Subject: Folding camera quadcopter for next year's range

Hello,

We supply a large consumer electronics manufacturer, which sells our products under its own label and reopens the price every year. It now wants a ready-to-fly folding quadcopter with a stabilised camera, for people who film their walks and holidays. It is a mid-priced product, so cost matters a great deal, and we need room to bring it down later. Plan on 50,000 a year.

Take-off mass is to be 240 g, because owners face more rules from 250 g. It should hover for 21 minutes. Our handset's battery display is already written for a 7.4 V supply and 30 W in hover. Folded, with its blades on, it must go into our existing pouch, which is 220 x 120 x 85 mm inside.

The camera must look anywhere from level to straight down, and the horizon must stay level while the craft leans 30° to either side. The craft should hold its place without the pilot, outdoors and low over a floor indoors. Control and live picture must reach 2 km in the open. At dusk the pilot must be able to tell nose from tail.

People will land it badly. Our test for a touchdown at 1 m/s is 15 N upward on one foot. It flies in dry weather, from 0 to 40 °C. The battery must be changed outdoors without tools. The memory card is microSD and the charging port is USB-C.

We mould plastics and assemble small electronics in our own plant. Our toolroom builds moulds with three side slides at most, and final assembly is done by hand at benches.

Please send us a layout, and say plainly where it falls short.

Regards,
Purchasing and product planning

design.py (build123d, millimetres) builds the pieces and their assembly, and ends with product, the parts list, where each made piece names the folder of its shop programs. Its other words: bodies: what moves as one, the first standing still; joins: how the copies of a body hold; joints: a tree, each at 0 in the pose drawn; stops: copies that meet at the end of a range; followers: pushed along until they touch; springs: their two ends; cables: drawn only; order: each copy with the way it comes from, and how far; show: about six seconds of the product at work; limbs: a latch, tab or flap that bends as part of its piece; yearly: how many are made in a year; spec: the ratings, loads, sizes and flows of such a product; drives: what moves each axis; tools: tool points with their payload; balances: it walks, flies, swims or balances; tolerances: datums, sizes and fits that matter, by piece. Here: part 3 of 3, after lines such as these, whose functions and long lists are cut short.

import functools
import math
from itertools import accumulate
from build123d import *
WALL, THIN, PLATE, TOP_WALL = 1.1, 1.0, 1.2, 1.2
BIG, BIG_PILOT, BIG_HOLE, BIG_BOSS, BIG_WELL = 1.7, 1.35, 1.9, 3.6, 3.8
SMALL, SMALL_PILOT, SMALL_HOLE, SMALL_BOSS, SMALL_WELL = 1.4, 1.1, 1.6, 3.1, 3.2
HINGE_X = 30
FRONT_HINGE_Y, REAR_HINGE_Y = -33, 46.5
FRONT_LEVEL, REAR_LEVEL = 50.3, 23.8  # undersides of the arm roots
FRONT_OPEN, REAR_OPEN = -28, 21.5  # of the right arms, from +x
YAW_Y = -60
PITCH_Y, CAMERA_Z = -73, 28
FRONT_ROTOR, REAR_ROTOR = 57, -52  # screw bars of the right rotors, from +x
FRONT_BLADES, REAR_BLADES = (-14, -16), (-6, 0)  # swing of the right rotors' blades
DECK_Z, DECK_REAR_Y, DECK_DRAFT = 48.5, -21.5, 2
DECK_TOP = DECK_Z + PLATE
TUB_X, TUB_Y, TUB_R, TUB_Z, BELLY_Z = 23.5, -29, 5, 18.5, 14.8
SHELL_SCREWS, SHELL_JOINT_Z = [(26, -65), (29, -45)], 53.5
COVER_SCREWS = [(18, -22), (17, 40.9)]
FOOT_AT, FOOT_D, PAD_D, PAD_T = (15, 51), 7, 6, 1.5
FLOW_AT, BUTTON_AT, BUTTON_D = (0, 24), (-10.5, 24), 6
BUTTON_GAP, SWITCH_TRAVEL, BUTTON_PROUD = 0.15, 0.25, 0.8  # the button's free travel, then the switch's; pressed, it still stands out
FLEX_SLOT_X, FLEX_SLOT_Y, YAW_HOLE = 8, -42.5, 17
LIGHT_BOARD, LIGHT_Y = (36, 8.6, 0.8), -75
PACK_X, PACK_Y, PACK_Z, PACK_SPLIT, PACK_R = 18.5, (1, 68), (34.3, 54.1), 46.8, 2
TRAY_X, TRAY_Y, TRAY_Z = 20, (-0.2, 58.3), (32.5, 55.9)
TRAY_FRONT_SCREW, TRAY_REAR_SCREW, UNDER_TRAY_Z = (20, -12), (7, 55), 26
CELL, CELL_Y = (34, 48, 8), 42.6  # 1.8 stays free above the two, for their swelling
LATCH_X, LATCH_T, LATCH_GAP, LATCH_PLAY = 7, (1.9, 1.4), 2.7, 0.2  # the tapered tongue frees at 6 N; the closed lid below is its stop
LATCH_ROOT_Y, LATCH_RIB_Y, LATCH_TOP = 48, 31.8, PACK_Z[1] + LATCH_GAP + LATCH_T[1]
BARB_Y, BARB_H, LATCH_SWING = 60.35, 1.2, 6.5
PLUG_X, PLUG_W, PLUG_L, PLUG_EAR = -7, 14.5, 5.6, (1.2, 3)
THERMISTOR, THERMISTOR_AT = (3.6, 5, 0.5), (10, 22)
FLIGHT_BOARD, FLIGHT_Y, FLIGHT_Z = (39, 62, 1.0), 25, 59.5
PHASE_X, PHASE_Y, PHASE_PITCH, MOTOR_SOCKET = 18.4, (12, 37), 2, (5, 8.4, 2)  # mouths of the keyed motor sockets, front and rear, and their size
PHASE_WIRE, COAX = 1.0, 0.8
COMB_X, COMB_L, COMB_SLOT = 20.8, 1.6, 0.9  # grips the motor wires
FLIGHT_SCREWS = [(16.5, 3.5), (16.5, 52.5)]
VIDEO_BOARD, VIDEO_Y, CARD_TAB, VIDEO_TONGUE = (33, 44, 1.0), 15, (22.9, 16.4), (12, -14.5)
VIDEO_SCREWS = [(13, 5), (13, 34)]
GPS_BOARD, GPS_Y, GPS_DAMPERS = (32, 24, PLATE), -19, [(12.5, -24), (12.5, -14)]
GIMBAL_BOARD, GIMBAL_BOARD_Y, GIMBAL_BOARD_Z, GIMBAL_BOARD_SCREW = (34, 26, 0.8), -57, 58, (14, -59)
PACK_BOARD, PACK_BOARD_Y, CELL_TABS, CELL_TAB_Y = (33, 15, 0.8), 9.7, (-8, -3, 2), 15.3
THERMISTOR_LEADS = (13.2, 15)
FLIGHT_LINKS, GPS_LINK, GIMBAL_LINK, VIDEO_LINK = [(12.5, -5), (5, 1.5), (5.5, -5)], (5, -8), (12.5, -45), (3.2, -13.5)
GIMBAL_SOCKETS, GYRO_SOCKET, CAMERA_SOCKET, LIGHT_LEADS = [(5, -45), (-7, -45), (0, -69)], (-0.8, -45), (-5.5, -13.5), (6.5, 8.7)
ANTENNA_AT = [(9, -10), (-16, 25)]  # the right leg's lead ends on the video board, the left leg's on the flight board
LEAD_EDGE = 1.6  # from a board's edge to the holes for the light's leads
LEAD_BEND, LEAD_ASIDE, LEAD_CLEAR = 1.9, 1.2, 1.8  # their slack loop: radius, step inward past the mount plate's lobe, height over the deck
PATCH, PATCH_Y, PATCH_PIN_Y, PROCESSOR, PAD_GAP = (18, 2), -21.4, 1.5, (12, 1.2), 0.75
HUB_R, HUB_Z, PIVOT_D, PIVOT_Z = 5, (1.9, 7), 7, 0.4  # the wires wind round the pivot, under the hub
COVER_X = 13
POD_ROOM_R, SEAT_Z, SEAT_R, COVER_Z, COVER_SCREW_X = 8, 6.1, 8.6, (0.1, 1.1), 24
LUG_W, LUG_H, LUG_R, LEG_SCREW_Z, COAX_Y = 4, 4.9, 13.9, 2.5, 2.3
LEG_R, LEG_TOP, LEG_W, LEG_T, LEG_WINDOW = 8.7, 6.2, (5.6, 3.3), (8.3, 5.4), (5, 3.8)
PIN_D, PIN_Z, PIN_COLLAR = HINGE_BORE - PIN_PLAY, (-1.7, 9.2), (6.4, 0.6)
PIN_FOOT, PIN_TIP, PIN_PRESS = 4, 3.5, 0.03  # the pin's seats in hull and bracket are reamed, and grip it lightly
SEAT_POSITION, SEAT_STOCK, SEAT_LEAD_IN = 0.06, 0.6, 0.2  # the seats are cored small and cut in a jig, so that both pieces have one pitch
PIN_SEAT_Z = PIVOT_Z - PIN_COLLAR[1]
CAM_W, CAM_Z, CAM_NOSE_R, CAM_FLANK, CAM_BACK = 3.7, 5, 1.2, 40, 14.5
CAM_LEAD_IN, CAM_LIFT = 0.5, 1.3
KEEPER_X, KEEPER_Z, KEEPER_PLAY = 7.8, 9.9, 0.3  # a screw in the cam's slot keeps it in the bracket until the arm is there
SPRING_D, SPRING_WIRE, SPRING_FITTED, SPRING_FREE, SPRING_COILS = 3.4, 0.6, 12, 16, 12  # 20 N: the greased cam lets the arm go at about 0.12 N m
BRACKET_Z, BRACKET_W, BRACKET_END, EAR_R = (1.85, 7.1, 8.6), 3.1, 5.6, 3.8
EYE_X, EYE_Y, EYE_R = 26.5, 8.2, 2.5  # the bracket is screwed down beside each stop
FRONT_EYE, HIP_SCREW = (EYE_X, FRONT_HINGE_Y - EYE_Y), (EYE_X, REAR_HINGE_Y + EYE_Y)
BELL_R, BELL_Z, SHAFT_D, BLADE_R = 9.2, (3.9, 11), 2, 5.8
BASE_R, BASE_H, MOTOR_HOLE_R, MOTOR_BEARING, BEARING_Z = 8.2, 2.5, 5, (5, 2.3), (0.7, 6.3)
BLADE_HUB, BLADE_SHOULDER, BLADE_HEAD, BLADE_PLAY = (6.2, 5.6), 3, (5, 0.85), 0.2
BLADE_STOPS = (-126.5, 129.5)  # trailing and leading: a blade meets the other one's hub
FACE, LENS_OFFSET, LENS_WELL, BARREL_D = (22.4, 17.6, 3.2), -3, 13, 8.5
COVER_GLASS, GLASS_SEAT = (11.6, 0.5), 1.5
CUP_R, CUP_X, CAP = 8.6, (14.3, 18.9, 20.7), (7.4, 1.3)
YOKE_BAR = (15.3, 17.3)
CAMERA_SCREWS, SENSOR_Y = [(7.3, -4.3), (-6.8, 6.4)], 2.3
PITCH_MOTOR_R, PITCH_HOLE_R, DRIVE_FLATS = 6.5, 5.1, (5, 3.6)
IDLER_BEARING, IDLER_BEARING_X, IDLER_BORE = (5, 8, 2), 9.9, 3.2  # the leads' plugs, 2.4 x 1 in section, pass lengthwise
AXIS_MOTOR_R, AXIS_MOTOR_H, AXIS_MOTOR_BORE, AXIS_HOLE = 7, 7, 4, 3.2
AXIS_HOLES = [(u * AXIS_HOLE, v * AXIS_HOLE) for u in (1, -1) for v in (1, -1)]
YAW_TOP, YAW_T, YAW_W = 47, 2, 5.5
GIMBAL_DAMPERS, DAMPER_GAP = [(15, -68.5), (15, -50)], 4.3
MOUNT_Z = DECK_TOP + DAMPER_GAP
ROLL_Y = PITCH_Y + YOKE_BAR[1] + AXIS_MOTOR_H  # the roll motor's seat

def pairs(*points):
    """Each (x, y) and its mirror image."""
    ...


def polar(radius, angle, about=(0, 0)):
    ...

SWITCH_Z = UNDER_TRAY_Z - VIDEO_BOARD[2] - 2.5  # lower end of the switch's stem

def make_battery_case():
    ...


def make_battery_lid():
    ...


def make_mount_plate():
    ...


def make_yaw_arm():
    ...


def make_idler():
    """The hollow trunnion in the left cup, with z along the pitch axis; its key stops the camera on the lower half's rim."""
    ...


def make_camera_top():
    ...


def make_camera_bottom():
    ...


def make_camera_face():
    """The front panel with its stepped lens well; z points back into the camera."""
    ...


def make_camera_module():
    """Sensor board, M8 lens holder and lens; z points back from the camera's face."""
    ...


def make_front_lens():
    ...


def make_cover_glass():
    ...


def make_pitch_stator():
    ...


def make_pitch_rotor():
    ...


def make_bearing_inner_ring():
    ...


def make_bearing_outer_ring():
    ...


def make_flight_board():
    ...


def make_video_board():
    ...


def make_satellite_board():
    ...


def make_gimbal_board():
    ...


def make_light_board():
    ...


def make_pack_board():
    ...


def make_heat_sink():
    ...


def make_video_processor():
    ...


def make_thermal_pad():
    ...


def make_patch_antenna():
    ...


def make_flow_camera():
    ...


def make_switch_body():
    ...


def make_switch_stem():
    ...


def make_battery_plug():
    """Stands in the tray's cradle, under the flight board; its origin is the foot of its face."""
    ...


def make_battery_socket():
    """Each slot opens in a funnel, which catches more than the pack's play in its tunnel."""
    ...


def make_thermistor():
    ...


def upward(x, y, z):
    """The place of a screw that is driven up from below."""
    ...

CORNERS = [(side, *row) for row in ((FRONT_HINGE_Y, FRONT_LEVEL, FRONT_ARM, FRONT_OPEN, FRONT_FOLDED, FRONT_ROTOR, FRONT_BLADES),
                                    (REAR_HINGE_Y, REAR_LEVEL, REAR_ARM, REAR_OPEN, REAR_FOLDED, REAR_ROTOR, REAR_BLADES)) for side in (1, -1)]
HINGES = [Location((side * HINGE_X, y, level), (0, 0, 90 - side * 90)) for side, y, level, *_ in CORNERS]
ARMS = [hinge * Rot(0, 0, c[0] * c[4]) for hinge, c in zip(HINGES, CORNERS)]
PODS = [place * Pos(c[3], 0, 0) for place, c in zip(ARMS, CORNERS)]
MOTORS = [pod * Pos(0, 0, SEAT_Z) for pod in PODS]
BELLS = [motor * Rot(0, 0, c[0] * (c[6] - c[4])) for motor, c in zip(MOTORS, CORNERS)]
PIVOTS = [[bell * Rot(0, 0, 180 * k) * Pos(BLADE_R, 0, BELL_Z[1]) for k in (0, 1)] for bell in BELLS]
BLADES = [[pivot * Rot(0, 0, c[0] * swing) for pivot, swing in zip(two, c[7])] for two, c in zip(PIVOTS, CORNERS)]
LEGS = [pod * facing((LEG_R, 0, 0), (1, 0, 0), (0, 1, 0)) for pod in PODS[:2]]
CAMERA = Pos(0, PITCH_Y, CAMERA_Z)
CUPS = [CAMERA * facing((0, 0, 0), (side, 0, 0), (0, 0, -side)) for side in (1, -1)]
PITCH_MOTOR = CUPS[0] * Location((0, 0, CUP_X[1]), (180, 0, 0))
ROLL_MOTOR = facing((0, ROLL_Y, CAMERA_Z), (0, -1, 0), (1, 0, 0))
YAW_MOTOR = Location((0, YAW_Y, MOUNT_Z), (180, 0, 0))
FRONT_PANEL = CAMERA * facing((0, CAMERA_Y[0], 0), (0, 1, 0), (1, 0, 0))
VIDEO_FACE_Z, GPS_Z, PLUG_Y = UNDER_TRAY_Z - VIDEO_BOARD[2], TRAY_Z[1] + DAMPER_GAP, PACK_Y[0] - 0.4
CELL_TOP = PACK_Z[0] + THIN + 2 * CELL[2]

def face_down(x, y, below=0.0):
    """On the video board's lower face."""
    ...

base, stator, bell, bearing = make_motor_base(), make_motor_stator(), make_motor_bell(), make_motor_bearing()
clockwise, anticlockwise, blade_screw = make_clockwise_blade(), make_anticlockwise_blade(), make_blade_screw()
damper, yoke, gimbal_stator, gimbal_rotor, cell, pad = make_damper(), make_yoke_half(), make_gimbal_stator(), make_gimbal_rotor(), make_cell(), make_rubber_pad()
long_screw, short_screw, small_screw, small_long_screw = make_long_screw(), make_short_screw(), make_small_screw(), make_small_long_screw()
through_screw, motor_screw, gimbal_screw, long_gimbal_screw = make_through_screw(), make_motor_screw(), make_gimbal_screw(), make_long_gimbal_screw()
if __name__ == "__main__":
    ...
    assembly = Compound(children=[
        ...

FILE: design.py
        *[place * base for place in MOTORS],  # Motor base
        *[place * stator for place in MOTORS],  # Motor stator
        *[place * Pos(0, 0, z) * bearing for place in MOTORS for z in BEARING_Z],  # Motor bearing
        *[place * bell for place in BELLS],  # Motor bell
        *[place * clockwise for place in BLADES[0] + BLADES[3]],  # Clockwise blade
        *[place * anticlockwise for place in BLADES[1] + BLADES[2]],  # Anticlockwise blade
        *[place * blade_screw for two in PIVOTS for place in two],  # Blade screw
        *[Pos(x, y, z + DAMPER_GAP / 2) * damper for places, z in ((GIMBAL_DAMPERS, DECK_TOP), (GPS_DAMPERS, TRAY_Z[1])) for x, y in pairs(*places)],  # Damper
        Location() * make_mount_plate(),  # Mount plate-1
        *[place * gimbal_stator for place in (YAW_MOTOR, ROLL_MOTOR)],  # Gimbal stator
        *[place * gimbal_rotor for place in (YAW_MOTOR, ROLL_MOTOR)],  # Gimbal rotor
        Location() * make_yaw_arm(),  # Yaw arm-1
        *[place * yoke for place in CUPS],  # Yoke half
        PITCH_MOTOR * make_pitch_stator(),  # Pitch stator-1
        PITCH_MOTOR * make_pitch_rotor(),  # Pitch rotor-1
        CUPS[1] * make_idler(),  # Idler-1
        CUPS[1] * Pos(0, 0, IDLER_BEARING_X) * make_bearing_inner_ring(),  # Bearing inner ring-1
        CUPS[1] * Pos(0, 0, IDLER_BEARING_X) * make_bearing_outer_ring(),  # Bearing outer ring-1
        CAMERA * make_camera_top(),  # Camera top-1
        CAMERA * make_camera_bottom(),  # Camera bottom-1
        FRONT_PANEL * make_camera_face(),  # Camera face-1
        FRONT_PANEL * Pos(LENS_OFFSET, 0, 0) * make_camera_module(),  # Camera module-1
        FRONT_PANEL * Pos(LENS_OFFSET, 0, 0) * make_front_lens(),  # Front lens-1
        FRONT_PANEL * Pos(LENS_OFFSET, 0, GLASS_SEAT - COVER_GLASS[1]) * make_cover_glass(),  # Cover glass-1
        Pos(0, FLIGHT_Y, FLIGHT_Z) * make_flight_board(),  # Flight board-1
        Pos(PLUG_X, PLUG_Y, PACK_SPLIT) * make_battery_plug(),  # Battery plug-1
        Pos(0, GPS_Y, GPS_Z) * make_satellite_board(),  # Satellite board-1
        Pos(0, PATCH_Y, GPS_Z + GPS_BOARD[2]) * make_patch_antenna(),  # Patch antenna-1

        Pos(0, GIMBAL_BOARD_Y, GIMBAL_BOARD_Z) * make_gimbal_board(),  # Gimbal board-1
        Location((0, LIGHT_Y + LIGHT_BOARD[2], DECK_TOP + LIGHT_BOARD[1] / 2), (90, 0, 0)) * make_light_board(),  # Light board-1
        face_down(0, VIDEO_Y, -VIDEO_BOARD[2]) * make_video_board(),  # Video board-1
        face_down(0, VIDEO_SCREWS[0][1]) * make_video_processor(),  # Video processor-1
        face_down(0, VIDEO_SCREWS[0][1], PROCESSOR[1]) * make_thermal_pad(),  # Thermal pad-1
        face_down(0, VIDEO_SCREWS[0][1]) * make_heat_sink(),  # Heat sink-1
        face_down(*FLOW_AT) * make_flow_camera(),  # Flow camera-1
        face_down(*BUTTON_AT) * make_switch_body(),  # Switch body-1
        face_down(*BUTTON_AT) * make_switch_stem(),  # Switch stem-1
        Location() * make_battery_case(),  # Battery case-1
        Location() * make_battery_lid(),  # Battery lid-1
        *[Pos(0, CELL_Y, PACK_Z[0] + THIN + k * CELL[2]) * cell for k in (0, 1)],  # Cell
        Pos(*THERMISTOR_AT, CELL_TOP) * make_thermistor(),  # Thermistor-1
        Pos(0, PACK_BOARD_Y, PACK_SPLIT - PACK_BOARD[2]) * make_pack_board(),  # Pack board-1
        Pos(PLUG_X, PLUG_Y, PACK_SPLIT) * make_battery_socket(),  # Battery socket-1
        *[upward(x, y, SHELL_JOINT_Z - WALL) * long_screw for x, y in pairs(*SHELL_SCREWS)],  # Shell screw
        *[upward(x, y, z - WALL) * through_screw for place, z in ((HIP_SCREW, REAR_LEVEL + BRACKET_Z[1]), (TRAY_FRONT_SCREW, TRAY_Z[1] - PLATE)) for x, y in pairs(place)],  # Through screw
        *[upward(x, y, UNDER_TRAY_Z - WALL) * long_screw for x, y in pairs(TRAY_REAR_SCREW)],  # Tray screw
        *[Pos(x, y, FRONT_LEVEL + BRACKET_Z[2]) * long_screw for x, y in pairs(FRONT_EYE)],  # Bracket screw
        *[hinge * Pos(-KEEPER_X, 0, KEEPER_Z) * small_long_screw for hinge in HINGES],  # Keeper screw
        *[upward(x, y, TUB_Z - WALL) * short_screw for x, y in pairs(*COVER_SCREWS)],  # Belly screw
        *[place * Pos(0, LEG_SCREW_Z, LUG_R - LEG_R + WALL) * short_screw for place in LEGS],  # Leg screw
        *[place * upward(COVER_SCREW_X, 0, COVER_Z[0]) * small_screw for place in ARMS],  # Wire cover screw
        *[pod * upward(*polar(MOTOR_HOLE_R, 120 * k), COVER_Z[0]) * motor_screw for pod in PODS for k in range(3)],  # Motor screw
        *[Pos(x, y, FLIGHT_Z + FLIGHT_BOARD[2]) * small_screw for x, y in pairs(*FLIGHT_SCREWS)],  # Board screw
        *[Pos(x, y, GIMBAL_BOARD_Z + GIMBAL_BOARD[2]) * small_screw for x, y in pairs(GIMBAL_BOARD_SCREW)],  # Board screw
        *[upward(x, y, VIDEO_FACE_Z) * small_screw for x, y in pairs(VIDEO_SCREWS[1])],  # Board screw
        *[upward(x, y, VIDEO_FACE_Z - PLATE) * small_long_screw for x, y in pairs(VIDEO_SCREWS[0])],  # Sink screw
        *[CAMERA * upward(x, y, -WALL) * small_long_screw for x, y in CAMERA_SCREWS],  # Camera screw
        *[CUPS[1] * Pos(x, y, CUP_X[2] - 0.8) * small_screw for x, y in pairs((PITCH_HOLE_R, 0))],  # Idler screw
        *[CUPS[0] * Pos(x, y, CUP_X[2] - 0.8) * gimbal_screw for x, y in pairs((PITCH_HOLE_R, 0))],  # Gimbal screw
        *[YAW_MOTOR * upward(x, y, -THIN) * gimbal_screw for x, y in AXIS_HOLES],  # Gimbal screw
        *[ROLL_MOTOR * Pos(x, y, AXIS_MOTOR_H + YOKE_BAR[1] - YOKE_BAR[0]) * long_gimbal_screw for x, y in AXIS_HOLES],  # Long gimbal screw
        *[ROLL_MOTOR * upward(x, y, -YAW_T) * long_gimbal_screw for x, y in AXIS_HOLES],  # Long gimbal screw
        *[YAW_MOTOR * Pos(x, y, AXIS_MOTOR_H + YAW_T) * long_gimbal_screw for x, y in AXIS_HOLES],  # Long gimbal screw
    ])


# ---------------------------------------------------------------- product

def copies(name, *numbers):
    return [f"{name}-{n}" for n in numbers]


def span(name, first, last):
    return copies(name, *range(first, last + 1))


def at(place, x=0.0, y=0.0, z=0.0):
    return [round(v, 3) for v in (place * Pos(x, y, z)).position]


def way(place, x, y, z):
    return [round(b - a, 3) for a, b in zip(at(place), at(place, x, y, z))]


def made(name, material, finish, **more):
    return {name: {"folder": name.lower().replace(" ", "_"), "material": material, "finish": finish, **more}}


def tapped(d, pitch, places, z0, z1):
    return [{"male": False, "d": d, "pitch": pitch, "from": [x, y, z0], "to": [x, y, z1]} for x, y in places]


def micro_screw(length):
    return {"bought": f"pan head screw M1.4 x {length}, cross recess PH00, with locking patch", "material": "steel", "finish": "blackened steel", "threads": [{"male": True, "d": SMALL, "pitch": 0.3, "from": [0, 0, 0], "to": [0, 0, -length]}]}


GREY, DARK, BLACK = "#505052 plastic", "#3c3c3e plastic", "#141415 plastic"
ROTOR_MOTOR = "brushless outrunner motor 1503, 1700 KV, 7.4 V 4 A, shaft 2 in two ball bearings"
AXIS_MOTOR = "brushless gimbal motor 1103, hollow shaft 4, ball bearings, two Hall sensors, 5 V 0.4 A, 5 mN m"
TILT_MOTOR = "brushless gimbal motor 1002, hub with flats, ball bearings, two Hall sensors, 5 V 0.35 A, 4 mN m"
CAMERA_UNIT = "camera module, 1/3 inch sensor, M8 lens, with SPI gyroscope, two micro-coaxial leads, 3.3 V 0.3 W"
POWER_SWITCH, IDLER_BALLS = "tactile switch 5.2 x 5.2 x 2.5, surface mount, 1.6 N", "ball bearing MR85, 5 x 8 x 2"
CORNER_NAMES = ["front right", "front left", "rear right", "rear left"]
ARM_COPIES = [f"{name.capitalize()} arm-1" for name in CORNER_NAMES]
WIRE_COVERS = copies("Front wire cover", 1, 2) + copies("Rear wire cover", 1, 2)
BLADE_COPIES = [copies("Clockwise blade", 1, 2), copies("Anticlockwise blade", 1, 2), copies("Anticlockwise blade", 3, 4), copies("Clockwise blade", 3, 4)]
SPIN = [-1, 1, 1, -1]  # anticlockwise from above is positive
FOLD = [c[0] * (c[5] - c[4]) for c in CORNERS]
TUCKED = 70  # the outer rear blades are swung back to pass the front legs
UP, DOWN = [0, 0, 1], [0, 0, -1]

pieces = {
    **made("Hull", "PC-ABS", DARK), **made("Top shell", "PC-ABS", GREY), **made("Belly cover", "PC-ABS", DARK), **made("Power button", "PC-ABS", DARK),
    **made("Light lens", "PC", "#3fc0ff plastic"), **made("Battery tray", "PC-ABS", BLACK),
    **made("Hinge bracket", "PA6-GF30", BLACK), **made("Hinge pin", "cold-heading steel C10C", "nickel"),
    **made("Detent cam", "acetal (POM)", "white plastic"), **made("Detent spring", "spring steel", "steel"),
    **made("Front right arm", "PA6-GF30", DARK), **made("Front left arm", "PA6-GF30", DARK), **made("Rear right arm", "PA6-GF30", DARK), **made("Rear left arm", "PA6-GF30", DARK),
    **made("Front wire cover", "PC-ABS", DARK), **made("Rear wire cover", "PC-ABS", DARK), **made("Leg", "PC-ABS", DARK),
    **made("Clockwise blade", "PA6-GF30", GREY), **made("Anticlockwise blade", "PA6-GF30", GREY),
    **made("Damper", "silicone", "black rubber"), **made("Mount plate", "PA6-GF30", BLACK), **made("Yaw arm", "PA6-GF30", BLACK),
    **made("Yoke half", "PA6-GF30", BLACK), **made("Idler", "acetal (POM)", BLACK),
    **made("Camera top", "PC-ABS", BLACK), **made("Camera bottom", "PC-ABS", BLACK), **made("Camera face", "PC-ABS", BLACK),
    **made("Flight board", "FR4", "black"), **made("Video board", "FR4", "black"), **made("Satellite board", "FR4", "black"),
    **made("Gimbal board", "FR4", "black"), **made("Light board", "FR4", "white"), **made("Pack board", "FR4", "green"),
    **made("Heat sink", "aluminium 6063-T6", "black anodised"), **made("Battery case", "PC-ABS V0", GREY), **made("Battery lid", "PC-ABS V0", GREY),
    "Motor base": {"bought": ROTOR_MOTOR, "material": "aluminium", "finish": "black anodised", "grams": 1.0, "threads": tapped(2, 0.4, [polar(MOTOR_HOLE_R, 120 * k) for k in range(3)], 0, BASE_H)},
    "Motor stator": {"bought": ROTOR_MOTOR, "material": "copper on silicon steel", "finish": "#4a2c18 paint", "grams": 3.2},
    "Motor bearing": {"bought": ROTOR_MOTOR, "material": "steel", "finish": "steel", "grams": 0.2},
    "Motor bell": {"bought": ROTOR_MOTOR, "material": "aluminium and steel", "finish": "aluminium", "grams": 3.6, "threads": tapped(2, 0.4, pairs((BLADE_R, 0)), BELL_Z[1], BELL_Z[1] - 2.1)},
    "Gimbal stator": {"bought": AXIS_MOTOR, "material": "aluminium, steel and copper", "finish": "black anodised", "grams": 1.8, "threads": tapped(SMALL, 0.3, AXIS_HOLES, 0, 1.8)},
    "Gimbal rotor": {"bought": AXIS_MOTOR, "material": "aluminium and steel", "finish": "black anodised", "grams": 1.7, "threads": tapped(SMALL, 0.3, AXIS_HOLES, AXIS_MOTOR_H, AXIS_MOTOR_H - 1.9)},
    "Pitch stator": {"bought": TILT_MOTOR, "material": "aluminium, steel and copper", "finish": "black anodised", "grams": 1.4, "threads": tapped(SMALL, 0.3, pairs((PITCH_HOLE_R, 0)), 0, 1.6)},
    "Pitch rotor": {"bought": TILT_MOTOR, "material": "aluminium and steel", "finish": "black anodised", "grams": 1.2},
    "Bearing inner ring": {"bought": IDLER_BALLS, "material": "steel", "finish": "steel", "grams": 0.1},
    "Bearing outer ring": {"bought": IDLER_BALLS, "material": "steel", "finish": "steel", "grams": 0.15},
    "Camera module": {"bought": CAMERA_UNIT, "material": "plastic and glass", "finish": BLACK, "grams": 1.8},
    "Front lens": {"bought": CAMERA_UNIT, "material": "glass", "finish": "#39505c plastic", "grams": 0.05},
    "Cover glass": {"bought": "coated glass window 11.6 x 0.5", "material": "glass", "finish": "clear", "grams": 0.13},
    "Flow camera": {"bought": "optical flow camera module 8 x 8, 3.3 V 0.05 W", "material": "plastic and glass", "finish": BLACK, "grams": 0.5},
    "Video processor": {"bought": "video encoder chip with memory, BGA 12 x 12, 1.0 V 1 W", "material": "epoxy", "finish": BLACK, "grams": 0.4},
    "Thermal pad": {"bought": "self-adhesive thermal pad 12 x 12 x 1, 3 W/mK", "material": "silicone", "finish": "#7fb2d8 rubber", "grams": 0.2},
    "Patch antenna": {"bought": "ceramic GNSS patch antenna 18 x 18 x 2", "material": "ceramic", "finish": "#d8b59a plastic", "grams": 2.8},
    "Leg antenna": {"bought": "printed dipole antenna 2.4 and 5 GHz with 0.8 coaxial lead and U.FL plug", "material": "FR4", "finish": DARK, "grams": 0.6},
    "Switch body": {"bought": POWER_SWITCH, "material": "plastic", "finish": "steel", "grams": 0.08},
    "Switch stem": {"bought": POWER_SWITCH, "material": "plastic", "finish": BLACK, "grams": 0.02},
    "Battery plug": {"bought": "battery blade plug, 5 ways at 2.54, right angle, with ears, 10 A a blade, 20 A", "material": "PA6 and plated brass", "finish": BLACK, "grams": 1.5},
    "Battery socket": {"bought": "battery blade socket, 5 ways at 2.54, 10 A a blade, 20 A", "material": "PA6 and plated bronze", "finish": BLACK, "grams": 0.75},
    "Cell": {"bought": "lithium polymer pouch cell 803448, 3.7 V, 1500 mAh, 15 C", "material": "lithium polymer", "finish": "aluminium", "grams": 26.5},
    "Thermistor": {"bought": "film thermistor NTC 10k with leads", "material": "polyimide", "finish": "#b5651d plastic", "grams": 0.05},
    "Rubber pad": {"bought": f"FOOT {PAD_D}x{PAD_T}"},
    # the blade screw is a pivot: it is tightened on its shoulder and leaves the blade free
    "Blade screw": {"bought": "propeller shoulder screw M2 x 2, shoulder 3 x 5.8, cross recess PH0, with threadlocker", "material": "stainless steel", "finish": "stainless steel", "threads": [{"male": True, "d": 2, "pitch": 0.4, "from": [0, 0, 0], "to": [0, 0, -2]}]},
    "Motor screw": {"bought": "ISO7045 M2x8"},  # bought with a nylon locking patch
    **{name: {"bought": f"TAPPING {BIG}x6"} for name in ("Shell screw", "Tray screw", "Bracket screw")}, "Through screw": {"bought": f"TAPPING {BIG}x8"},
    **{name: {"bought": f"TAPPING {BIG}x5"} for name in ("Belly screw", "Leg screw")},
    **{name: {"bought": f"TAPPING {SMALL}x4"} for name in ("Wire cover screw", "Board screw", "Idler screw")},
    **{name: {"bought": f"TAPPING {SMALL}x5"} for name in ("Sink screw", "Camera screw", "Keeper screw")},
    "Gimbal screw": micro_screw(2.5), "Long gimbal screw": micro_screw(3.5),
}

bodies, joints, stops, followers, springs, drives, joins, park = {"frame": ["Hull-1"]}, [], [], [], [], [], [], {}
for k, name in enumerate(CORNER_NAMES):
    n, side, front = k + 1, CORNERS[k][0], k < 2
    bodies[f"{name} arm"] = [ARM_COPIES[k], WIRE_COVERS[k], f"Wire cover screw-{n}", f"Motor base-{n}", f"Motor stator-{n}", *span("Motor bearing", 2 * n - 1, 2 * n), *span("Motor screw", 3 * n - 2, 3 * n),
                             *([f"Leg-{n}", f"Leg antenna-{n}", f"Leg screw-{n}"] if front else [])]
    bodies[f"{name} bell"] = [f"Motor bell-{n}", *span("Blade screw", 2 * n - 1, 2 * n)]
    bodies[f"{name} cam"] = [f"Detent cam-{n}"]
    park[f"{name} rotor"] = side * ((90 if front else -8) - (CORNERS[k][6] - CORNERS[k][4]))  # front blades fold side by side, rear ones lie along the arm
    rear = CORNER_NAMES[2 + k % 2]
    after = {f"{rear} rotor": side * (REAR_OPEN - REAR_ROTOR - 8), **({f"{rear} fold": FOLD[2 + k]} if front else {f"{rear} swing 1": side * TUCKED})}
    joints += [{"name": f"{name} fold", "type": "hinge", "on": "frame", "moves": f"{name} arm", "at": at(HINGES[k], z=CAM_Z), "axis": UP, "range": sorted([0, FOLD[k]]), "after": after, "lifted": True, "holds_by": [f"Detent cam-{n}", ARM_COPIES[k]]},
               {"name": f"{name} detent", "type": "slide", "on": "frame", "moves": f"{name} cam", "at": at(HINGES[k], -CAM_BACK, 0, CAM_Z), "axis": [-side, 0, 0], "range": [0, CAM_LIFT - 0.1]},
               {"name": f"{name} rotor", "type": "hinge", "on": f"{name} arm", "moves": f"{name} bell", "at": at(MOTORS[k], z=BELL_Z[0]), "axis": UP}]
    for j, copy in enumerate(BLADE_COPIES[k]):
        bodies[f"{name} blade {j + 1}"] = [copy]
        joints.append({"name": f"{name} swing {j + 1}", "type": "hinge", "on": f"{name} bell", "moves": f"{name} blade {j + 1}", "at": at(PIVOTS[k][j], z=BLADE_HUB[1] / 2), "axis": UP,
                       "range": sorted(SPIN[k] * stop - side * CORNERS[k][7][j] for stop in BLADE_STOPS), "holds_by": "hand"})
    stops += [{"joint": f"{name} fold", "at": end, "between": [ARM_COPIES[k], "Hull-1"]} for end in (0, FOLD[k])]
    followers.append({"joint": f"{name} detent", "between": [f"Detent cam-{n}", ARM_COPIES[k]], "toward": -1})
    springs.append({"copy": f"Detent spring-{n}", "from": ["frame", at(HINGES[k], -CAM_BACK - SPRING_FITTED, 0, CAM_Z)], "to": [f"{name} cam", at(HINGES[k], -CAM_BACK, 0, CAM_Z)]})
    drives.append({"joint": f"{name} rotor", "by": [f"Motor stator-{n}", f"Motor bell-{n}"], "rated": 0.012, "peak": 0.02, "speed": 9000 * 6})

bodies |= {
    "yaw arm": ["Yaw arm-1", "Gimbal rotor-1", "Gimbal stator-2", *span("Long gimbal screw", 5, 12)],
    "yoke": [*span("Yoke half", 1, 2), "Gimbal rotor-2", *span("Long gimbal screw", 1, 4), "Pitch stator-1", *span("Gimbal screw", 1, 2), "Idler-1", *span("Idler screw", 1, 2), "Bearing inner ring-1"],
    "camera": ["Camera top-1", "Camera bottom-1", "Camera face-1", "Camera module-1", "Front lens-1", "Cover glass-1", "Pitch rotor-1", "Bearing outer ring-1", *span("Camera screw", 1, 2)],
    "battery": ["Battery case-1", "Battery lid-1", *span("Cell", 1, 2), "Thermistor-1", "Pack board-1", "Battery socket-1"],
    "button": ["Power button-1"], "key": ["Switch stem-1"]}
joints += [
    {"name": "gimbal yaw", "type": "hinge", "on": "frame", "moves": "yaw arm", "at": at(YAW_MOTOR, z=AXIS_MOTOR_H / 2), "axis": UP, "range": [-25, 25]},
    {"name": "gimbal roll", "type": "hinge", "on": "yaw arm", "moves": "yoke", "at": at(ROLL_MOTOR, z=AXIS_MOTOR_H / 2), "axis": [0, 1, 0], "range": [-35, 35]},
    {"name": "gimbal pitch", "type": "hinge", "on": "yoke", "moves": "camera", "at": at(CAMERA), "axis": [-1, 0, 0], "range": [-90, 20]},
    {"name": "battery slide", "type": "slide", "on": "frame", "moves": "battery", "at": [0, CELL_Y, PACK_SPLIT], "axis": [0, 1, 0], "range": [0, PACK_Y[1]], "comes_out": True, "after": {"latch": LATCH_SWING}},
    {"name": "power", "type": "slide", "on": "frame", "moves": "button", "at": [*BUTTON_AT, BELLY_Z], "axis": UP, "range": [0, BUTTON_GAP + SWITCH_TRAVEL]},
    {"name": "switch", "type": "slide", "on": "frame", "moves": "key", "at": [*BUTTON_AT, SWITCH_Z], "axis": UP, "range": [0, SWITCH_TRAVEL]}]
followers.append({"joint": "switch", "between": ["Switch stem-1", "Power button-1"], "toward": -1})
drives += [{"joint": "gimbal yaw", "by": ["Gimbal stator-1", "Gimbal rotor-1"], "rated": 0.003, "peak": 0.005, "speed": 100},
           {"joint": "gimbal roll", "by": ["Gimbal stator-2", "Gimbal rotor-2"], "rated": 0.003, "peak": 0.005, "speed": 100},
           {"joint": "gimbal pitch", "by": ["Pitch stator-1", "Pitch rotor-1"], "rated": 0.002, "peak": 0.004, "speed": 100}]
joins += [
    *([f"Rubber pad-{n}", "Belly cover-1", "glue"] for n in (1, 2)), *([f"Leg antenna-{n}", f"Leg-{n}", "glue"] for n in (1, 2)),
    *([f"Damper-{n}", other, "snap"] for n in range(1, 9) for other in (("Hull-1", "Mount plate-1") if n < 5 else ("Battery tray-1", "Satellite board-1"))),
    ["Battery plug-1", "Flight board-1", "solder"], ["Patch antenna-1", "Satellite board-1", "solder"], ["Battery socket-1", "Pack board-1", "solder"],
    *([copy, "Video board-1", "solder"] for copy in ("Video processor-1", "Flow camera-1", "Switch body-1")),
    ["Battery lid-1", "Battery case-1", "weld"],  # by ultrasound; the rim is drawn as welded, without its energy director
    ["Cell-1", "Battery case-1", "glue"], ["Cell-2", "Cell-1", "glue"], ["Thermistor-1", "Cell-2", "glue"],  # double-sided tape
    ["Thermal pad-1", "Video processor-1", "glue"], ["Front lens-1", "Camera module-1", "glue"], ["Cover glass-1", "Camera face-1", "glue"],
    *([f"Hinge pin-{n}", other, "press"] for n in range(1, 5) for other in ("Hull-1", f"Hinge bracket-{(n + 1) // 2}")),
    ["Bearing inner ring-1", "Idler-1", "press"],  # a light press; the camera's groove keeps the bearing on
    ["Pitch rotor-1", "Camera top-1", "glue"], ["Camera module-1", "Camera face-1", "glue"], ["Camera face-1", "Camera top-1", "glue"]]  # no play is left between motor and sensor


def cable(d, finish, *points):
    """Through (body, point) or (body, point, direction); a direction left out follows the neighbours."""
    through = []
    for k, (body, point, *direction) in enumerate(points):
        ahead, behind = (Vector(points[min(k + 1, len(points) - 1)][1]) - Vector(point), Vector(point) - Vector(points[max(k - 1, 0)][1]))
        heading = Vector(direction[0]) if direction else sum((v.normalized() for v in (ahead, behind) if v.length), Vector())
        through.append([body, [round(v, 2) for v in point], [round(v, 3) for v in heading.normalized()]])
    return {"d": d, "finish": finish, "through": through}


def flex(finish, spread, *points):
    return [cable(0.3, finish, *((body, tuple(Vector(point) + Vector(spread) * side), heading) for body, point, heading in points)) for side in (1, -1)]


def harness(offsets, *points):
    """Loose fine wires in a supply and a return bundle; each point is (body, place, heading, the way in which the bundles lie apart)."""
    return [cable(0.6, "black rubber", *((body, tuple(Vector(point) + Vector(apart) * offset), heading) for body, point, heading, apart in points)) for offset in offsets]


def arm_run(k, points):
    """Points (x, y, z, direction) in a right arm's frame, with +y on the side to which it folds."""
    hand = math.copysign(1, FOLD[k])
    return [(f"{CORNER_NAMES[k]} arm", at(ARMS[k], x, hand * y, z), way(ARMS[k], u, hand * v, w)) for x, y, z, (u, v, w) in points]


def body_run(side, points, body="frame"):
    return [(body, (side * x, y, z), (side * u, v, w)) for x, y, z, (u, v, w) in points]


def round_pivot(k, radius, z):
    """A wire's way round the pivot, on the side away from the fold, then through its slack loop under the bracket."""
    side, y, level = CORNERS[k][:3]
    out, wide = math.copysign(1, y), radius - PIVOT_D / 2  # toward the nearer end of the body
    in_arm = [(7, 0.5 - wide - 1.05, z, (-1, 0, 0)), (*polar(radius, -66 + 4 * wide), z, (*polar(1, -156 + 4 * wide), 0))]
    loop = [(HINGE_X - 3, y + out * (radius - 0.2 * (k > 1)), level + z, (-1, -out * 0.2 * (k > 1), 0)), (18, y + out * radius, level + z, (-1, 0, 0)), (18 - radius, y, level + z, (0, -out, 0))]
    return arm_run(k, in_arm) + body_run(side, loop)


def phase_wire(k, n):
    side, y, level, length = CORNERS[k][:4]
    across, inward, back, comb = (1 - n) * 1.1, (-1, 0, 0), (0, 1, 0), COMB_X + 0.6
    lane, high, radius, low = ((-2.15, 1.7, 4.05, 0.3), (-2.15, 2.75, 4.05, 1.35), (-3.1, 2.2, 4.95, 0.55))[n]  # the three lie nested
    way_y = PHASE_Y[k // 2] + (1 - n) * PHASE_PITCH * (1 if k < 2 else -1)
    in_arm = [(length - 5.3, across, SEAT_Z + 3.6, DOWN), (length - 5.3, across, SEAT_Z + 0.3, DOWN), (length - 8.4, across, 3.2, inward), (length - 30, across, 3.2, inward),
              (COVER_SCREW_X + 4, lane, high, inward), (COVER_X + 1, lane, high, inward)]
    z = level + n * 1.1
    if k < 2:
        in_body = [(14.6, -25, z, (0.15, 1, 0)), (15.6, -13, z - 8.5, (0.1, 1, -0.3)), (17.6, -7.4, z - 9, (0.8, 1, 0)), (21.6, 0.5, z - 9, back), (21.6, way_y - 4, z - 9, back), (comb, way_y, z - 5, UP)]
    else:
        in_body = [(16, 42 - n * 0.7, level + 1.5, (1, -0.8, 0.3)), (21.7, way_y, TRAY_Z[0] + 1, UP)]
    top = FLIGHT_Z + FLIGHT_BOARD[2] + MOTOR_SOCKET[2] / 2
    phase = n if FOLD[k] > 0 else 2 - n  # the motors and their plugs are alike, the arms handed
    return cable(PHASE_WIRE, ("red plastic", "black plastic", "white plastic")[phase], *arm_run(k, in_arm), *round_pivot(k, radius, low),
                 *body_run(side, [*in_body, (comb, way_y, top - comb + PHASE_X, UP), (PHASE_X, way_y, top, inward)]))


def antenna_lead(k):
    side, _, level, length = CORNERS[k][:4]
    inward, back, y, (end_x, end_y) = (-1, 0, 0), (0, 1, 0), COAX_Y, ANTENNA_AT[k]
    in_arm = [(length + LEG_R + 1.4, 1, -9, UP), (length + LEG_R + 2.2, y, -0.8, UP), (length + LEG_R - 0.6, y, 2, inward), (length + 4.5, y + 0.35, 2, inward), (length - 2.5, 1.4, 2, inward),
              (length - 12, 2.3, 2, inward), (length - 30, 2.4, 2, inward), (COVER_SCREW_X + 4, -3, 3.3, inward), (COVER_X + 1, -3, 3.3, inward)]
    to_video = [(12, -25, level, (0, 1, -0.6)), (end_x, VIDEO_TONGUE[1] - 3.5, UNDER_TRAY_Z + 1.5, DOWN), (end_x, VIDEO_TONGUE[1], VIDEO_FACE_Z - 1.4, back), (end_x, end_y, VIDEO_FACE_Z - 1.4, back)]
    to_flight = [(13, -25, level, (0.1, 1, -0.3)), (15.6, -13, 40, (0.1, 1, -0.3)), (17.6, -7.4, 39.5, (0.8, 1, 0)), (21.6, 0.5, 39.5, back), (21.6, end_y - 5, 39.5, back), (21.4, end_y, 44.5, UP),
                 (21.4, end_y, FLIGHT_Z - 0.6, UP), (18.4, end_y, FLIGHT_Z + 2.4, inward), (-end_x, end_y, FLIGHT_Z + 2.4, inward)]
    return cable(COAX, "grey rubber", *arm_run(k, in_arm), *round_pivot(k, 4.95, 1.45), *body_run(side, to_flight if k else to_video))


def yoke_way(side):
    """Along the yoke, through the roll motor and up behind the yaw arm into the nose."""
    x, z, back, bar, across = side * 0.5, CAMERA_Z, (0, 1, 0), PITCH_Y + YOKE_BAR[0] - 0.7, (1, 0, 0)
    yoke = body_run(side, [(16.6, bar - 2.3, z, back), (14.3, bar, z, (-1, 0, 0)), (2.7, bar, z, (-1, 0, 0)), (0.5, bar + 2.2, z, back)], "yoke")
    return [*((*point, UP) for point in yoke), ("yaw arm", (x, ROLL_Y + YAW_T, z), back, UP), ("yaw arm", (x, ROLL_Y + YAW_T + 3.2, z + 3.2), UP, (0, -1, 0)), ("frame", (3 * x, FLEX_SLOT_Y, DECK_Z), UP, across)]


def camera_lead(offsets, *rest):
    """From the sensor board through the idler, where the tilt twists it."""
    left = (-1, 0, 0)
    return harness(offsets, ("camera", at(CAMERA, LENS_OFFSET - 5), left, UP), ("yoke", at(CAMERA, -CUP_X[0]), left, UP), ("yoke", at(CAMERA, -16.6, 2.3), (0, 1, 0), UP), *yoke_way(-1),
                   *(("frame", point, heading, (1, 0, 0)) for point, heading in rest))


def onto_gimbal_board(x, y):
    """Round the board's edge into a socket on top; the loop lets the mount float."""
    out = math.copysign(1, y - GIMBAL_BOARD_Y)
    return [((x, y + out * 3.3, GIMBAL_BOARD_Z - 1), UP), ((x, y + out, GIMBAL_BOARD_Z + GIMBAL_BOARD[2] + 0.5), (0, -out, 0)), ((x, y, GIMBAL_BOARD_Z + GIMBAL_BOARD[2] + 0.5), (0, -out, 0))]


def onto_video_board(x, y):
    """Round the board's front edge into a socket that faces the hatch."""
    return [((x, y - 3.6, UNDER_TRAY_Z + 1), DOWN), ((x, y - 1.1, VIDEO_FACE_Z - 0.5), (0, 1, 0)), ((x, y, VIDEO_FACE_Z - 0.5), (0, 1, 0))]


def light_lead(x, colour):
    """From the fixed light board to the floating gimbal board; it hangs in a loop, which lets the mount float."""
    start, end, z = LIGHT_Y + LIGHT_BOARD[2], GIMBAL_BOARD_Y - GIMBAL_BOARD[1] / 2 + LEAD_EDGE, DECK_TOP + LIGHT_BOARD[1] - LEAD_EDGE
    down, inner, low = start + LEAD_BEND, x - LEAD_ASIDE, DECK_TOP + LEAD_CLEAR
    turn = low + math.hypot(LEAD_ASIDE, end - down) / 2
    return cable(0.6, colour, *body_run(1, [(x, start, z, (0, 1, 0)), (x, down, z - LEAD_BEND, DOWN), (x, down, turn, DOWN), ((x + inner) / 2, (down + end) / 2, low, (-LEAD_ASIDE, end - down, 0)),
                                            (inner, end, turn, UP), (x, end, GIMBAL_BOARD_Z, UP)]))


def on_frame(points):
    return [("frame", *point) for point in points]


FLEX, FLAT, FLIGHT_TOP, GPS_TOP = "#b5651d plastic", (1, 0, 0), FLIGHT_Z + FLIGHT_BOARD[2] + 0.5, GPS_Z + GPS_BOARD[2] + 0.5
# Supply: 7.4 V from the pack's two cells (22 A), through its 20 A fuse, two pairs of protection switches and the 20 A blade plug to the flight board.
#   The middle blade takes the voltage between the cells to the flight controller. The pack's charger balances the cells and reads a thermistor on them.
#   7.4 V: four motor drivers, 4 A each, 17.5 A with the 5 V rail; three AWG 26 wires and a keyed plug to each rotor motor; sensorless, no brakes.
#     The four motors are wired alike; the front left and rear right drivers have their direction pins strapped high, and turn theirs anticlockwise.
#   5 V, 2 A (step-down on the flight board, latched on by the power button): gimbal board and its three drivers, light board, video board.
#   3.3 V, 0.6 A (from 5 V, on each of those boards): controllers, both radios, Hall sensors, cameras, and the satellite board with inertial sensor, barometer and compass.
# Each gimbal motor's phases and Hall sensors share one lead to the gimbal board, where the camera's gyroscope ends too.
#   The left leg's antenna feeds the control receiver on the flight board, the right leg's the video radio.
#   The power button and the handset cut the motor drivers through the flight controller; pulling the pack isolates everything.
# The pack's blades, and the conductors of the three flat cables, which run untwisted between the boards; each by rising x:
BLADE_LINES = ["VBAT", "VBAT", "TAP", "GND", "GND"]
GIMBAL_LINES = ["+5V", "+5V", "TO_GIMBAL", "FROM_GIMBAL", "GND", "GND"]
GPS_LINES = ["+3V3", "FROM_GPS", "TO_GPS", "SCL", "SDA", "SELECT", "MISO", "MOSI", "SCK", "GND"]
VIDEO_LINES = ["GND", "GND", "FROM_VIDEO", "TO_VIDEO", "KEY", "+5V", "+5V"]
# Plus and minus of the lower cell, then of the upper one, as (x, z): the pack board's middle pad takes a tab of each, and so joins them in series
TAB_ROOTS = [*zip(CELL_TABS[:2], (41, 42)), *zip(CELL_TABS[1:], (44, 44))]
cables = [
    *(phase_wire(k, n) for k in range(4) for n in range(3)), antenna_lead(0), antenna_lead(1),
    *camera_lead((-0.3, -0.9), ((-2, FLEX_SLOT_Y + 2.6, DECK_TOP + 1.4), (0, 1, 0)), ((-2, TUB_Y, DECK_TOP + 1.4), (0, 1, 0)), ((-4, TUB_Y + 7, 43), (0, 0.4, -1)), *onto_video_board(*CAMERA_SOCKET)),
    *camera_lead((0.3, 0.9), *onto_gimbal_board(*GYRO_SOCKET)),
    *harness((0.3, -0.3), ("yoke", (CUP_X[1] - 1.6, PITCH_Y + PITCH_MOTOR_R, CAMERA_Z), (-0.3, 1, 0), UP), *yoke_way(1), *((*point, FLAT) for point in on_frame(onto_gimbal_board(*GIMBAL_SOCKETS[0])))),
    *flex(FLEX, (0.15, 0.15, 0.15), ("yaw arm", (-AXIS_MOTOR_R, ROLL_Y - 1, CAMERA_Z), (-1, 0.3, 0.6)), ("yaw arm", (-AXIS_MOTOR_R - 1.2, ROLL_Y + 2, CAMERA_Z + 4), (0, 1, 1)), ("frame", (-5.5, FLEX_SLOT_Y, DECK_Z), UP),
          *on_frame(onto_gimbal_board(*GIMBAL_SOCKETS[1]))),
    *flex(FLEX, FLAT, ("frame", (0, YAW_Y - AXIS_MOTOR_R + 0.1, MOUNT_Z - 1), (0, -1, 0)), *on_frame(onto_gimbal_board(*GIMBAL_SOCKETS[2]))),
    *flex("white plastic", FLAT, *body_run(1, [(*GIMBAL_LINK, GIMBAL_BOARD_Z + 1.3, (0, 1, 0)), (GIMBAL_LINK[0], -31, GPS_TOP + 1.4, (0, 1, 0)), (GIMBAL_LINK[0], -11, GPS_TOP + 1.6, (0, 1, 0)), (*FLIGHT_LINKS[0], FLIGHT_TOP, (0, 1, 0))])),
    *flex("white plastic", FLAT, *body_run(1, [(*GPS_LINK, GPS_TOP, (0, 1, 0)), (GPS_LINK[0], -3.6, GPS_TOP + 2.4, (0, 1, 0)), (*FLIGHT_LINKS[1], FLIGHT_TOP, (0, 1, 0))])),  # its arch lets the board float
    *flex("white plastic", FLAT, *body_run(1, [(*FLIGHT_LINKS[2], FLIGHT_Z - 0.5, (0, -1, 0)), (FLIGHT_LINKS[2][0], -9, TRAY_Z[1] - 0.5, DOWN)]), *on_frame(onto_video_board(*VIDEO_LINK))),
    *(light_lead(x, colour) for x, colour in zip(LIGHT_LEADS, ("red rubber", "black rubber"))),
    *(cable(0.3, "nickel", *body_run(1, [(x, CELL_Y - CELL[1] / 2, z, (0, -1, 0)), (x, CELL_TAB_Y, PACK_SPLIT - PACK_BOARD[2], UP)], "battery")) for x, z in TAB_ROOTS),
    *(cable(0.3, "black rubber", *body_run(1, [(THERMISTOR_AT[0] + side * 0.7, THERMISTOR_AT[1] - THERMISTOR[1] / 2, CELL_TOP + 0.25, (0, -1, 0)), (x, CELL_TAB_Y, PACK_SPLIT, DOWN)], "battery")) for side, x in zip((-1, 1), THERMISTOR_LEADS))]


def put(*what, come=UP, travel=20, **more):
    return {"put": [c for item in what for c in ([item] if isinstance(item, str) else item)], **({} if "path" in more else {"from": list(come), "travel": travel}), **more}


def group(name, first, *steps):
    return {"group": name, "steps": [{"put": [first] if isinstance(first, str) else first}, *steps]}

def arm_steps(k):
    n, out = k + 1, way(ARMS[k], 1, 0, 0)
    leg = [put(f"Leg antenna-{n}", come=[-v for v in out], travel=5)]
    return [*([group(f"leg {n}", f"Leg-{n}", *leg)] if k < 2 else []),
            group(f"arm {n}", ARM_COPIES[k], put(f"Motor base-{n}", f"Motor stator-{n}", span("Motor bearing", 2 * n - 1, 2 * n), f"Motor bell-{n}"), put(WIRE_COVERS[k], come=DOWN),
                  put(span("Motor screw", 3 * n - 2, 3 * n), f"Wire cover screw-{n}", come=DOWN), *([put(f"@leg {n}", come=out), put(f"Leg screw-{n}", come=out)] if k < 2 else []))]


RIGHT, LEFT, AHEAD, BEHIND = [1, 0, 0], [-1, 0, 0], [0, -1, 0], [0, 1, 0]
order = [
    *(step for k in range(4) for step in arm_steps(k)),
    *(group(f"hinge {n}", f"Hinge bracket-{n}", put(f"Detent spring-{2 * n - 1}", come=RIGHT), put(f"Detent spring-{2 * n}", come=LEFT), put(f"Detent cam-{2 * n - 1}", come=RIGHT), put(f"Detent cam-{2 * n}", come=LEFT),
            put(span("Keeper screw", 2 * n - 1, 2 * n))) for n in (1, 2)),
    group("flight", "Flight board-1", put("Battery plug-1", come=DOWN)),
    group("video", "Video board-1", put("Video processor-1", "Flow camera-1", come=DOWN), put("Switch body-1", "Switch stem-1", come=DOWN), put("Thermal pad-1", come=DOWN)),
    group("satellite", "Satellite board-1", put("Patch antenna-1")),
    group("right yoke", "Yoke half-1", put("Pitch stator-1", "Pitch rotor-1", come=LEFT), put(span("Gimbal screw", 1, 2), come=RIGHT)),
    group("left yoke", "Yoke half-2", put("Idler-1", come=RIGHT), put(span("Idler screw", 1, 2), come=LEFT), put("Bearing inner ring-1", "Bearing outer ring-1", come=RIGHT)),
    group("optics", "Camera face-1", put("Camera module-1", "Front lens-1", come=BEHIND), put("Cover glass-1", come=AHEAD)),
    group("cradle", ["Gimbal stator-2", "Gimbal rotor-2"], put("@right yoke", come=AHEAD, travel=30), put("@left yoke", come=AHEAD, travel=30), put(span("Long gimbal screw", 1, 4), come=AHEAD),
          put("Camera top-1"), put("@optics", come=DOWN), put("Camera bottom-1", come=DOWN), put(span("Camera screw", 1, 2), come=DOWN)),
    group("gimbal", "Yaw arm-1", put("Gimbal stator-1", "Gimbal rotor-1"), put(span("Long gimbal screw", 9, 12), come=DOWN), put("@cradle", come=AHEAD, travel=30), put(span("Long gimbal screw", 5, 8), come=BEHIND)),
    group("belly", "Belly cover-1", put("Power button-1"), put(span("Rubber pad", 1, 2), come=DOWN)),
    group("pack board", "Pack board-1", put("Battery socket-1")),
    group("pack", "Battery case-1", put("Cell-1"), put("Cell-2"), put("Thermistor-1"), put("@pack board"), put("Battery lid-1")),
    {"put": ["Hull-1"]}, put(span("Hinge pin", 1, 4)),
    *(put(f"@arm {n}", travel=60) for n in (3, 4, 1, 2)), put("@hinge 1"), put("@hinge 2", travel=45), put(span("Bracket screw", 1, 2)),
    put("Battery tray-1", travel=40), put(span("Tray screw", 1, 2), come=DOWN), put("@flight"), put(span("Board screw", 1, 4)),  # the flight board brings the video link; its other sockets face up
    put("@video", path=[[-3, 0, 0], [0, 0, -25]]), put("Heat sink-1", come=DOWN), put(span("Sink screw", 1, 2), span("Board screw", 7, 8), come=DOWN),
    put("Light lens-1", path=[[0, 2, 0], [0, 0, 20]]), put("Light board-1"), put(span("Damper", 1, 8)), put("Mount plate-1"), put("@gimbal", come=DOWN, travel=45), put(span("Gimbal screw", 3, 6)),
    put("Gimbal board-1"), put(span("Board screw", 5, 6)), put("@satellite"),
    put("Top shell-1", travel=45), put(span("Shell screw", 1, 4), span("Through screw", 1, 4), come=DOWN, travel=45), put("@belly", come=DOWN), put(span("Belly screw", 1, 4), come=DOWN),
    put(span("Clockwise blade", 1, 4), span("Anticlockwise blade", 1, 4)), put(span("Blade screw", 1, 8)), put("@pack", come=BEHIND, travel=70)]


def spun(turns, parked=False):
    return {f"{name} rotor": spin * 360 * turns + parked * park[f"{name} rotor"] for name, spin in zip(CORNER_NAMES, SPIN)}


def folded(corners, share):
    return {f"{CORNER_NAMES[k]} fold": share * FOLD[k] for k in corners}


FOLDED_BLADES = {f"{CORNER_NAMES[k]} swing {j + 1}": CORNERS[k][0] * (turn - FRONT_BLADES[j]) for k in (0, 1) for j, turn in enumerate((87, -87))}
TUCKED_BLADES = {f"{CORNER_NAMES[k]} swing 1": CORNERS[k][0] * TUCKED for k in (2, 3)}
PIN_SEATS = {"Hull": (PIN_FOOT, [(side * HINGE_X, y, level + PIN_SEAT_Z - 0.8) for side, y, level, *_ in CORNERS]),
             "Hinge bracket": (PIN_TIP, [(x, y, BRACKET_Z[1] + 0.8) for x, y in pairs((HINGE_X, 0))])}
SEATING = {"Hull": [HINGE_X + PIN_COLLAR[0] / 2 - 0.3, FRONT_HINGE_Y, FRONT_LEVEL + PIN_SEAT_Z], "Hinge bracket": [EYE_X + EYE_R - 1, -EYE_Y, BRACKET_Z[1]]}
tolerances = {name: {"datums": [SEATING[name], *([x + d / 2, y, z] for x, y, z in seats[:2])],
                     "features": [{"at": [round(v, 2) for v in seat], "d": d, "size": "H8", "position": SEAT_POSITION} for seat in seats]} for name, (d, seats) in PIN_SEATS.items()}
product = {
    "name": "S-X1 folding camera quadcopter", "yearly": 50000, "balances": True,
    "pieces": pieces, "bodies": bodies, "joins": joins, "joints": joints, "stops": stops, "followers": followers, "springs": springs, "drives": drives, "cables": cables, "order": order, "tolerances": tolerances,
    "limbs": [{"name": "latch", "of": "Battery lid-1", "box": [[-LATCH_X - 0.5, LATCH_ROOT_Y, PACK_Z[1] + 1], [LATCH_X + 0.5, PACK_Y[1] + 1, LATCH_TOP + 2]], "at": [0, LATCH_ROOT_Y, LATCH_TOP - LATCH_T[0] / 2], "axis": [-1, 0, 0], "range": [0, LATCH_SWING]}],
    "tools": [{"on": "Camera face-1", "at": at(FRONT_PANEL, LENS_OFFSET), "payload_kg": 0}],  # it carries nothing but its camera
    "show": [
        {"light": True, "seconds": 0.2},
        {"move": {**spun(3), "gimbal pitch": -80, "gimbal yaw": 20}, "seconds": 1.1, "steady": True},
        {"move": {**spun(6), "gimbal pitch": 10, "gimbal yaw": -20, "gimbal roll": 20}, "seconds": 1.1, "steady": True},
        {"move": {**spun(9), "gimbal pitch": -30, "gimbal yaw": 0, "gimbal roll": -25}, "seconds": 1.1, "steady": True},
        {"move": {**spun(10, True), "gimbal pitch": 0, "gimbal roll": 0}, "seconds": 0.8},
        {"move": {**TUCKED_BLADES, **FOLDED_BLADES}, "seconds": 0.5},
        {"move": folded((2, 3), 1), "seconds": 0.8},
        {"move": {**folded((0, 1), 1), **dict.fromkeys(TUCKED_BLADES, 0)}, "seconds": 1.0}],
    "spec": {"grams": 240, "volts": 7.4, "watts": 30, "run_hours": 0.35, "size": [None, None, 74],
             "loads": [*({"on": copy, "newtons": 1.5, "way": UP, "at": at(MOTORS[k])} for k, copy in enumerate(ARM_COPIES)),
                       {"on": "Leg-1", "newtons": 15, "way": UP, "at": at(LEGS[0], 0, -FRONT_LEVEL, LEG_T[1] / 2)}]},  # a landing at 1 m/s
}
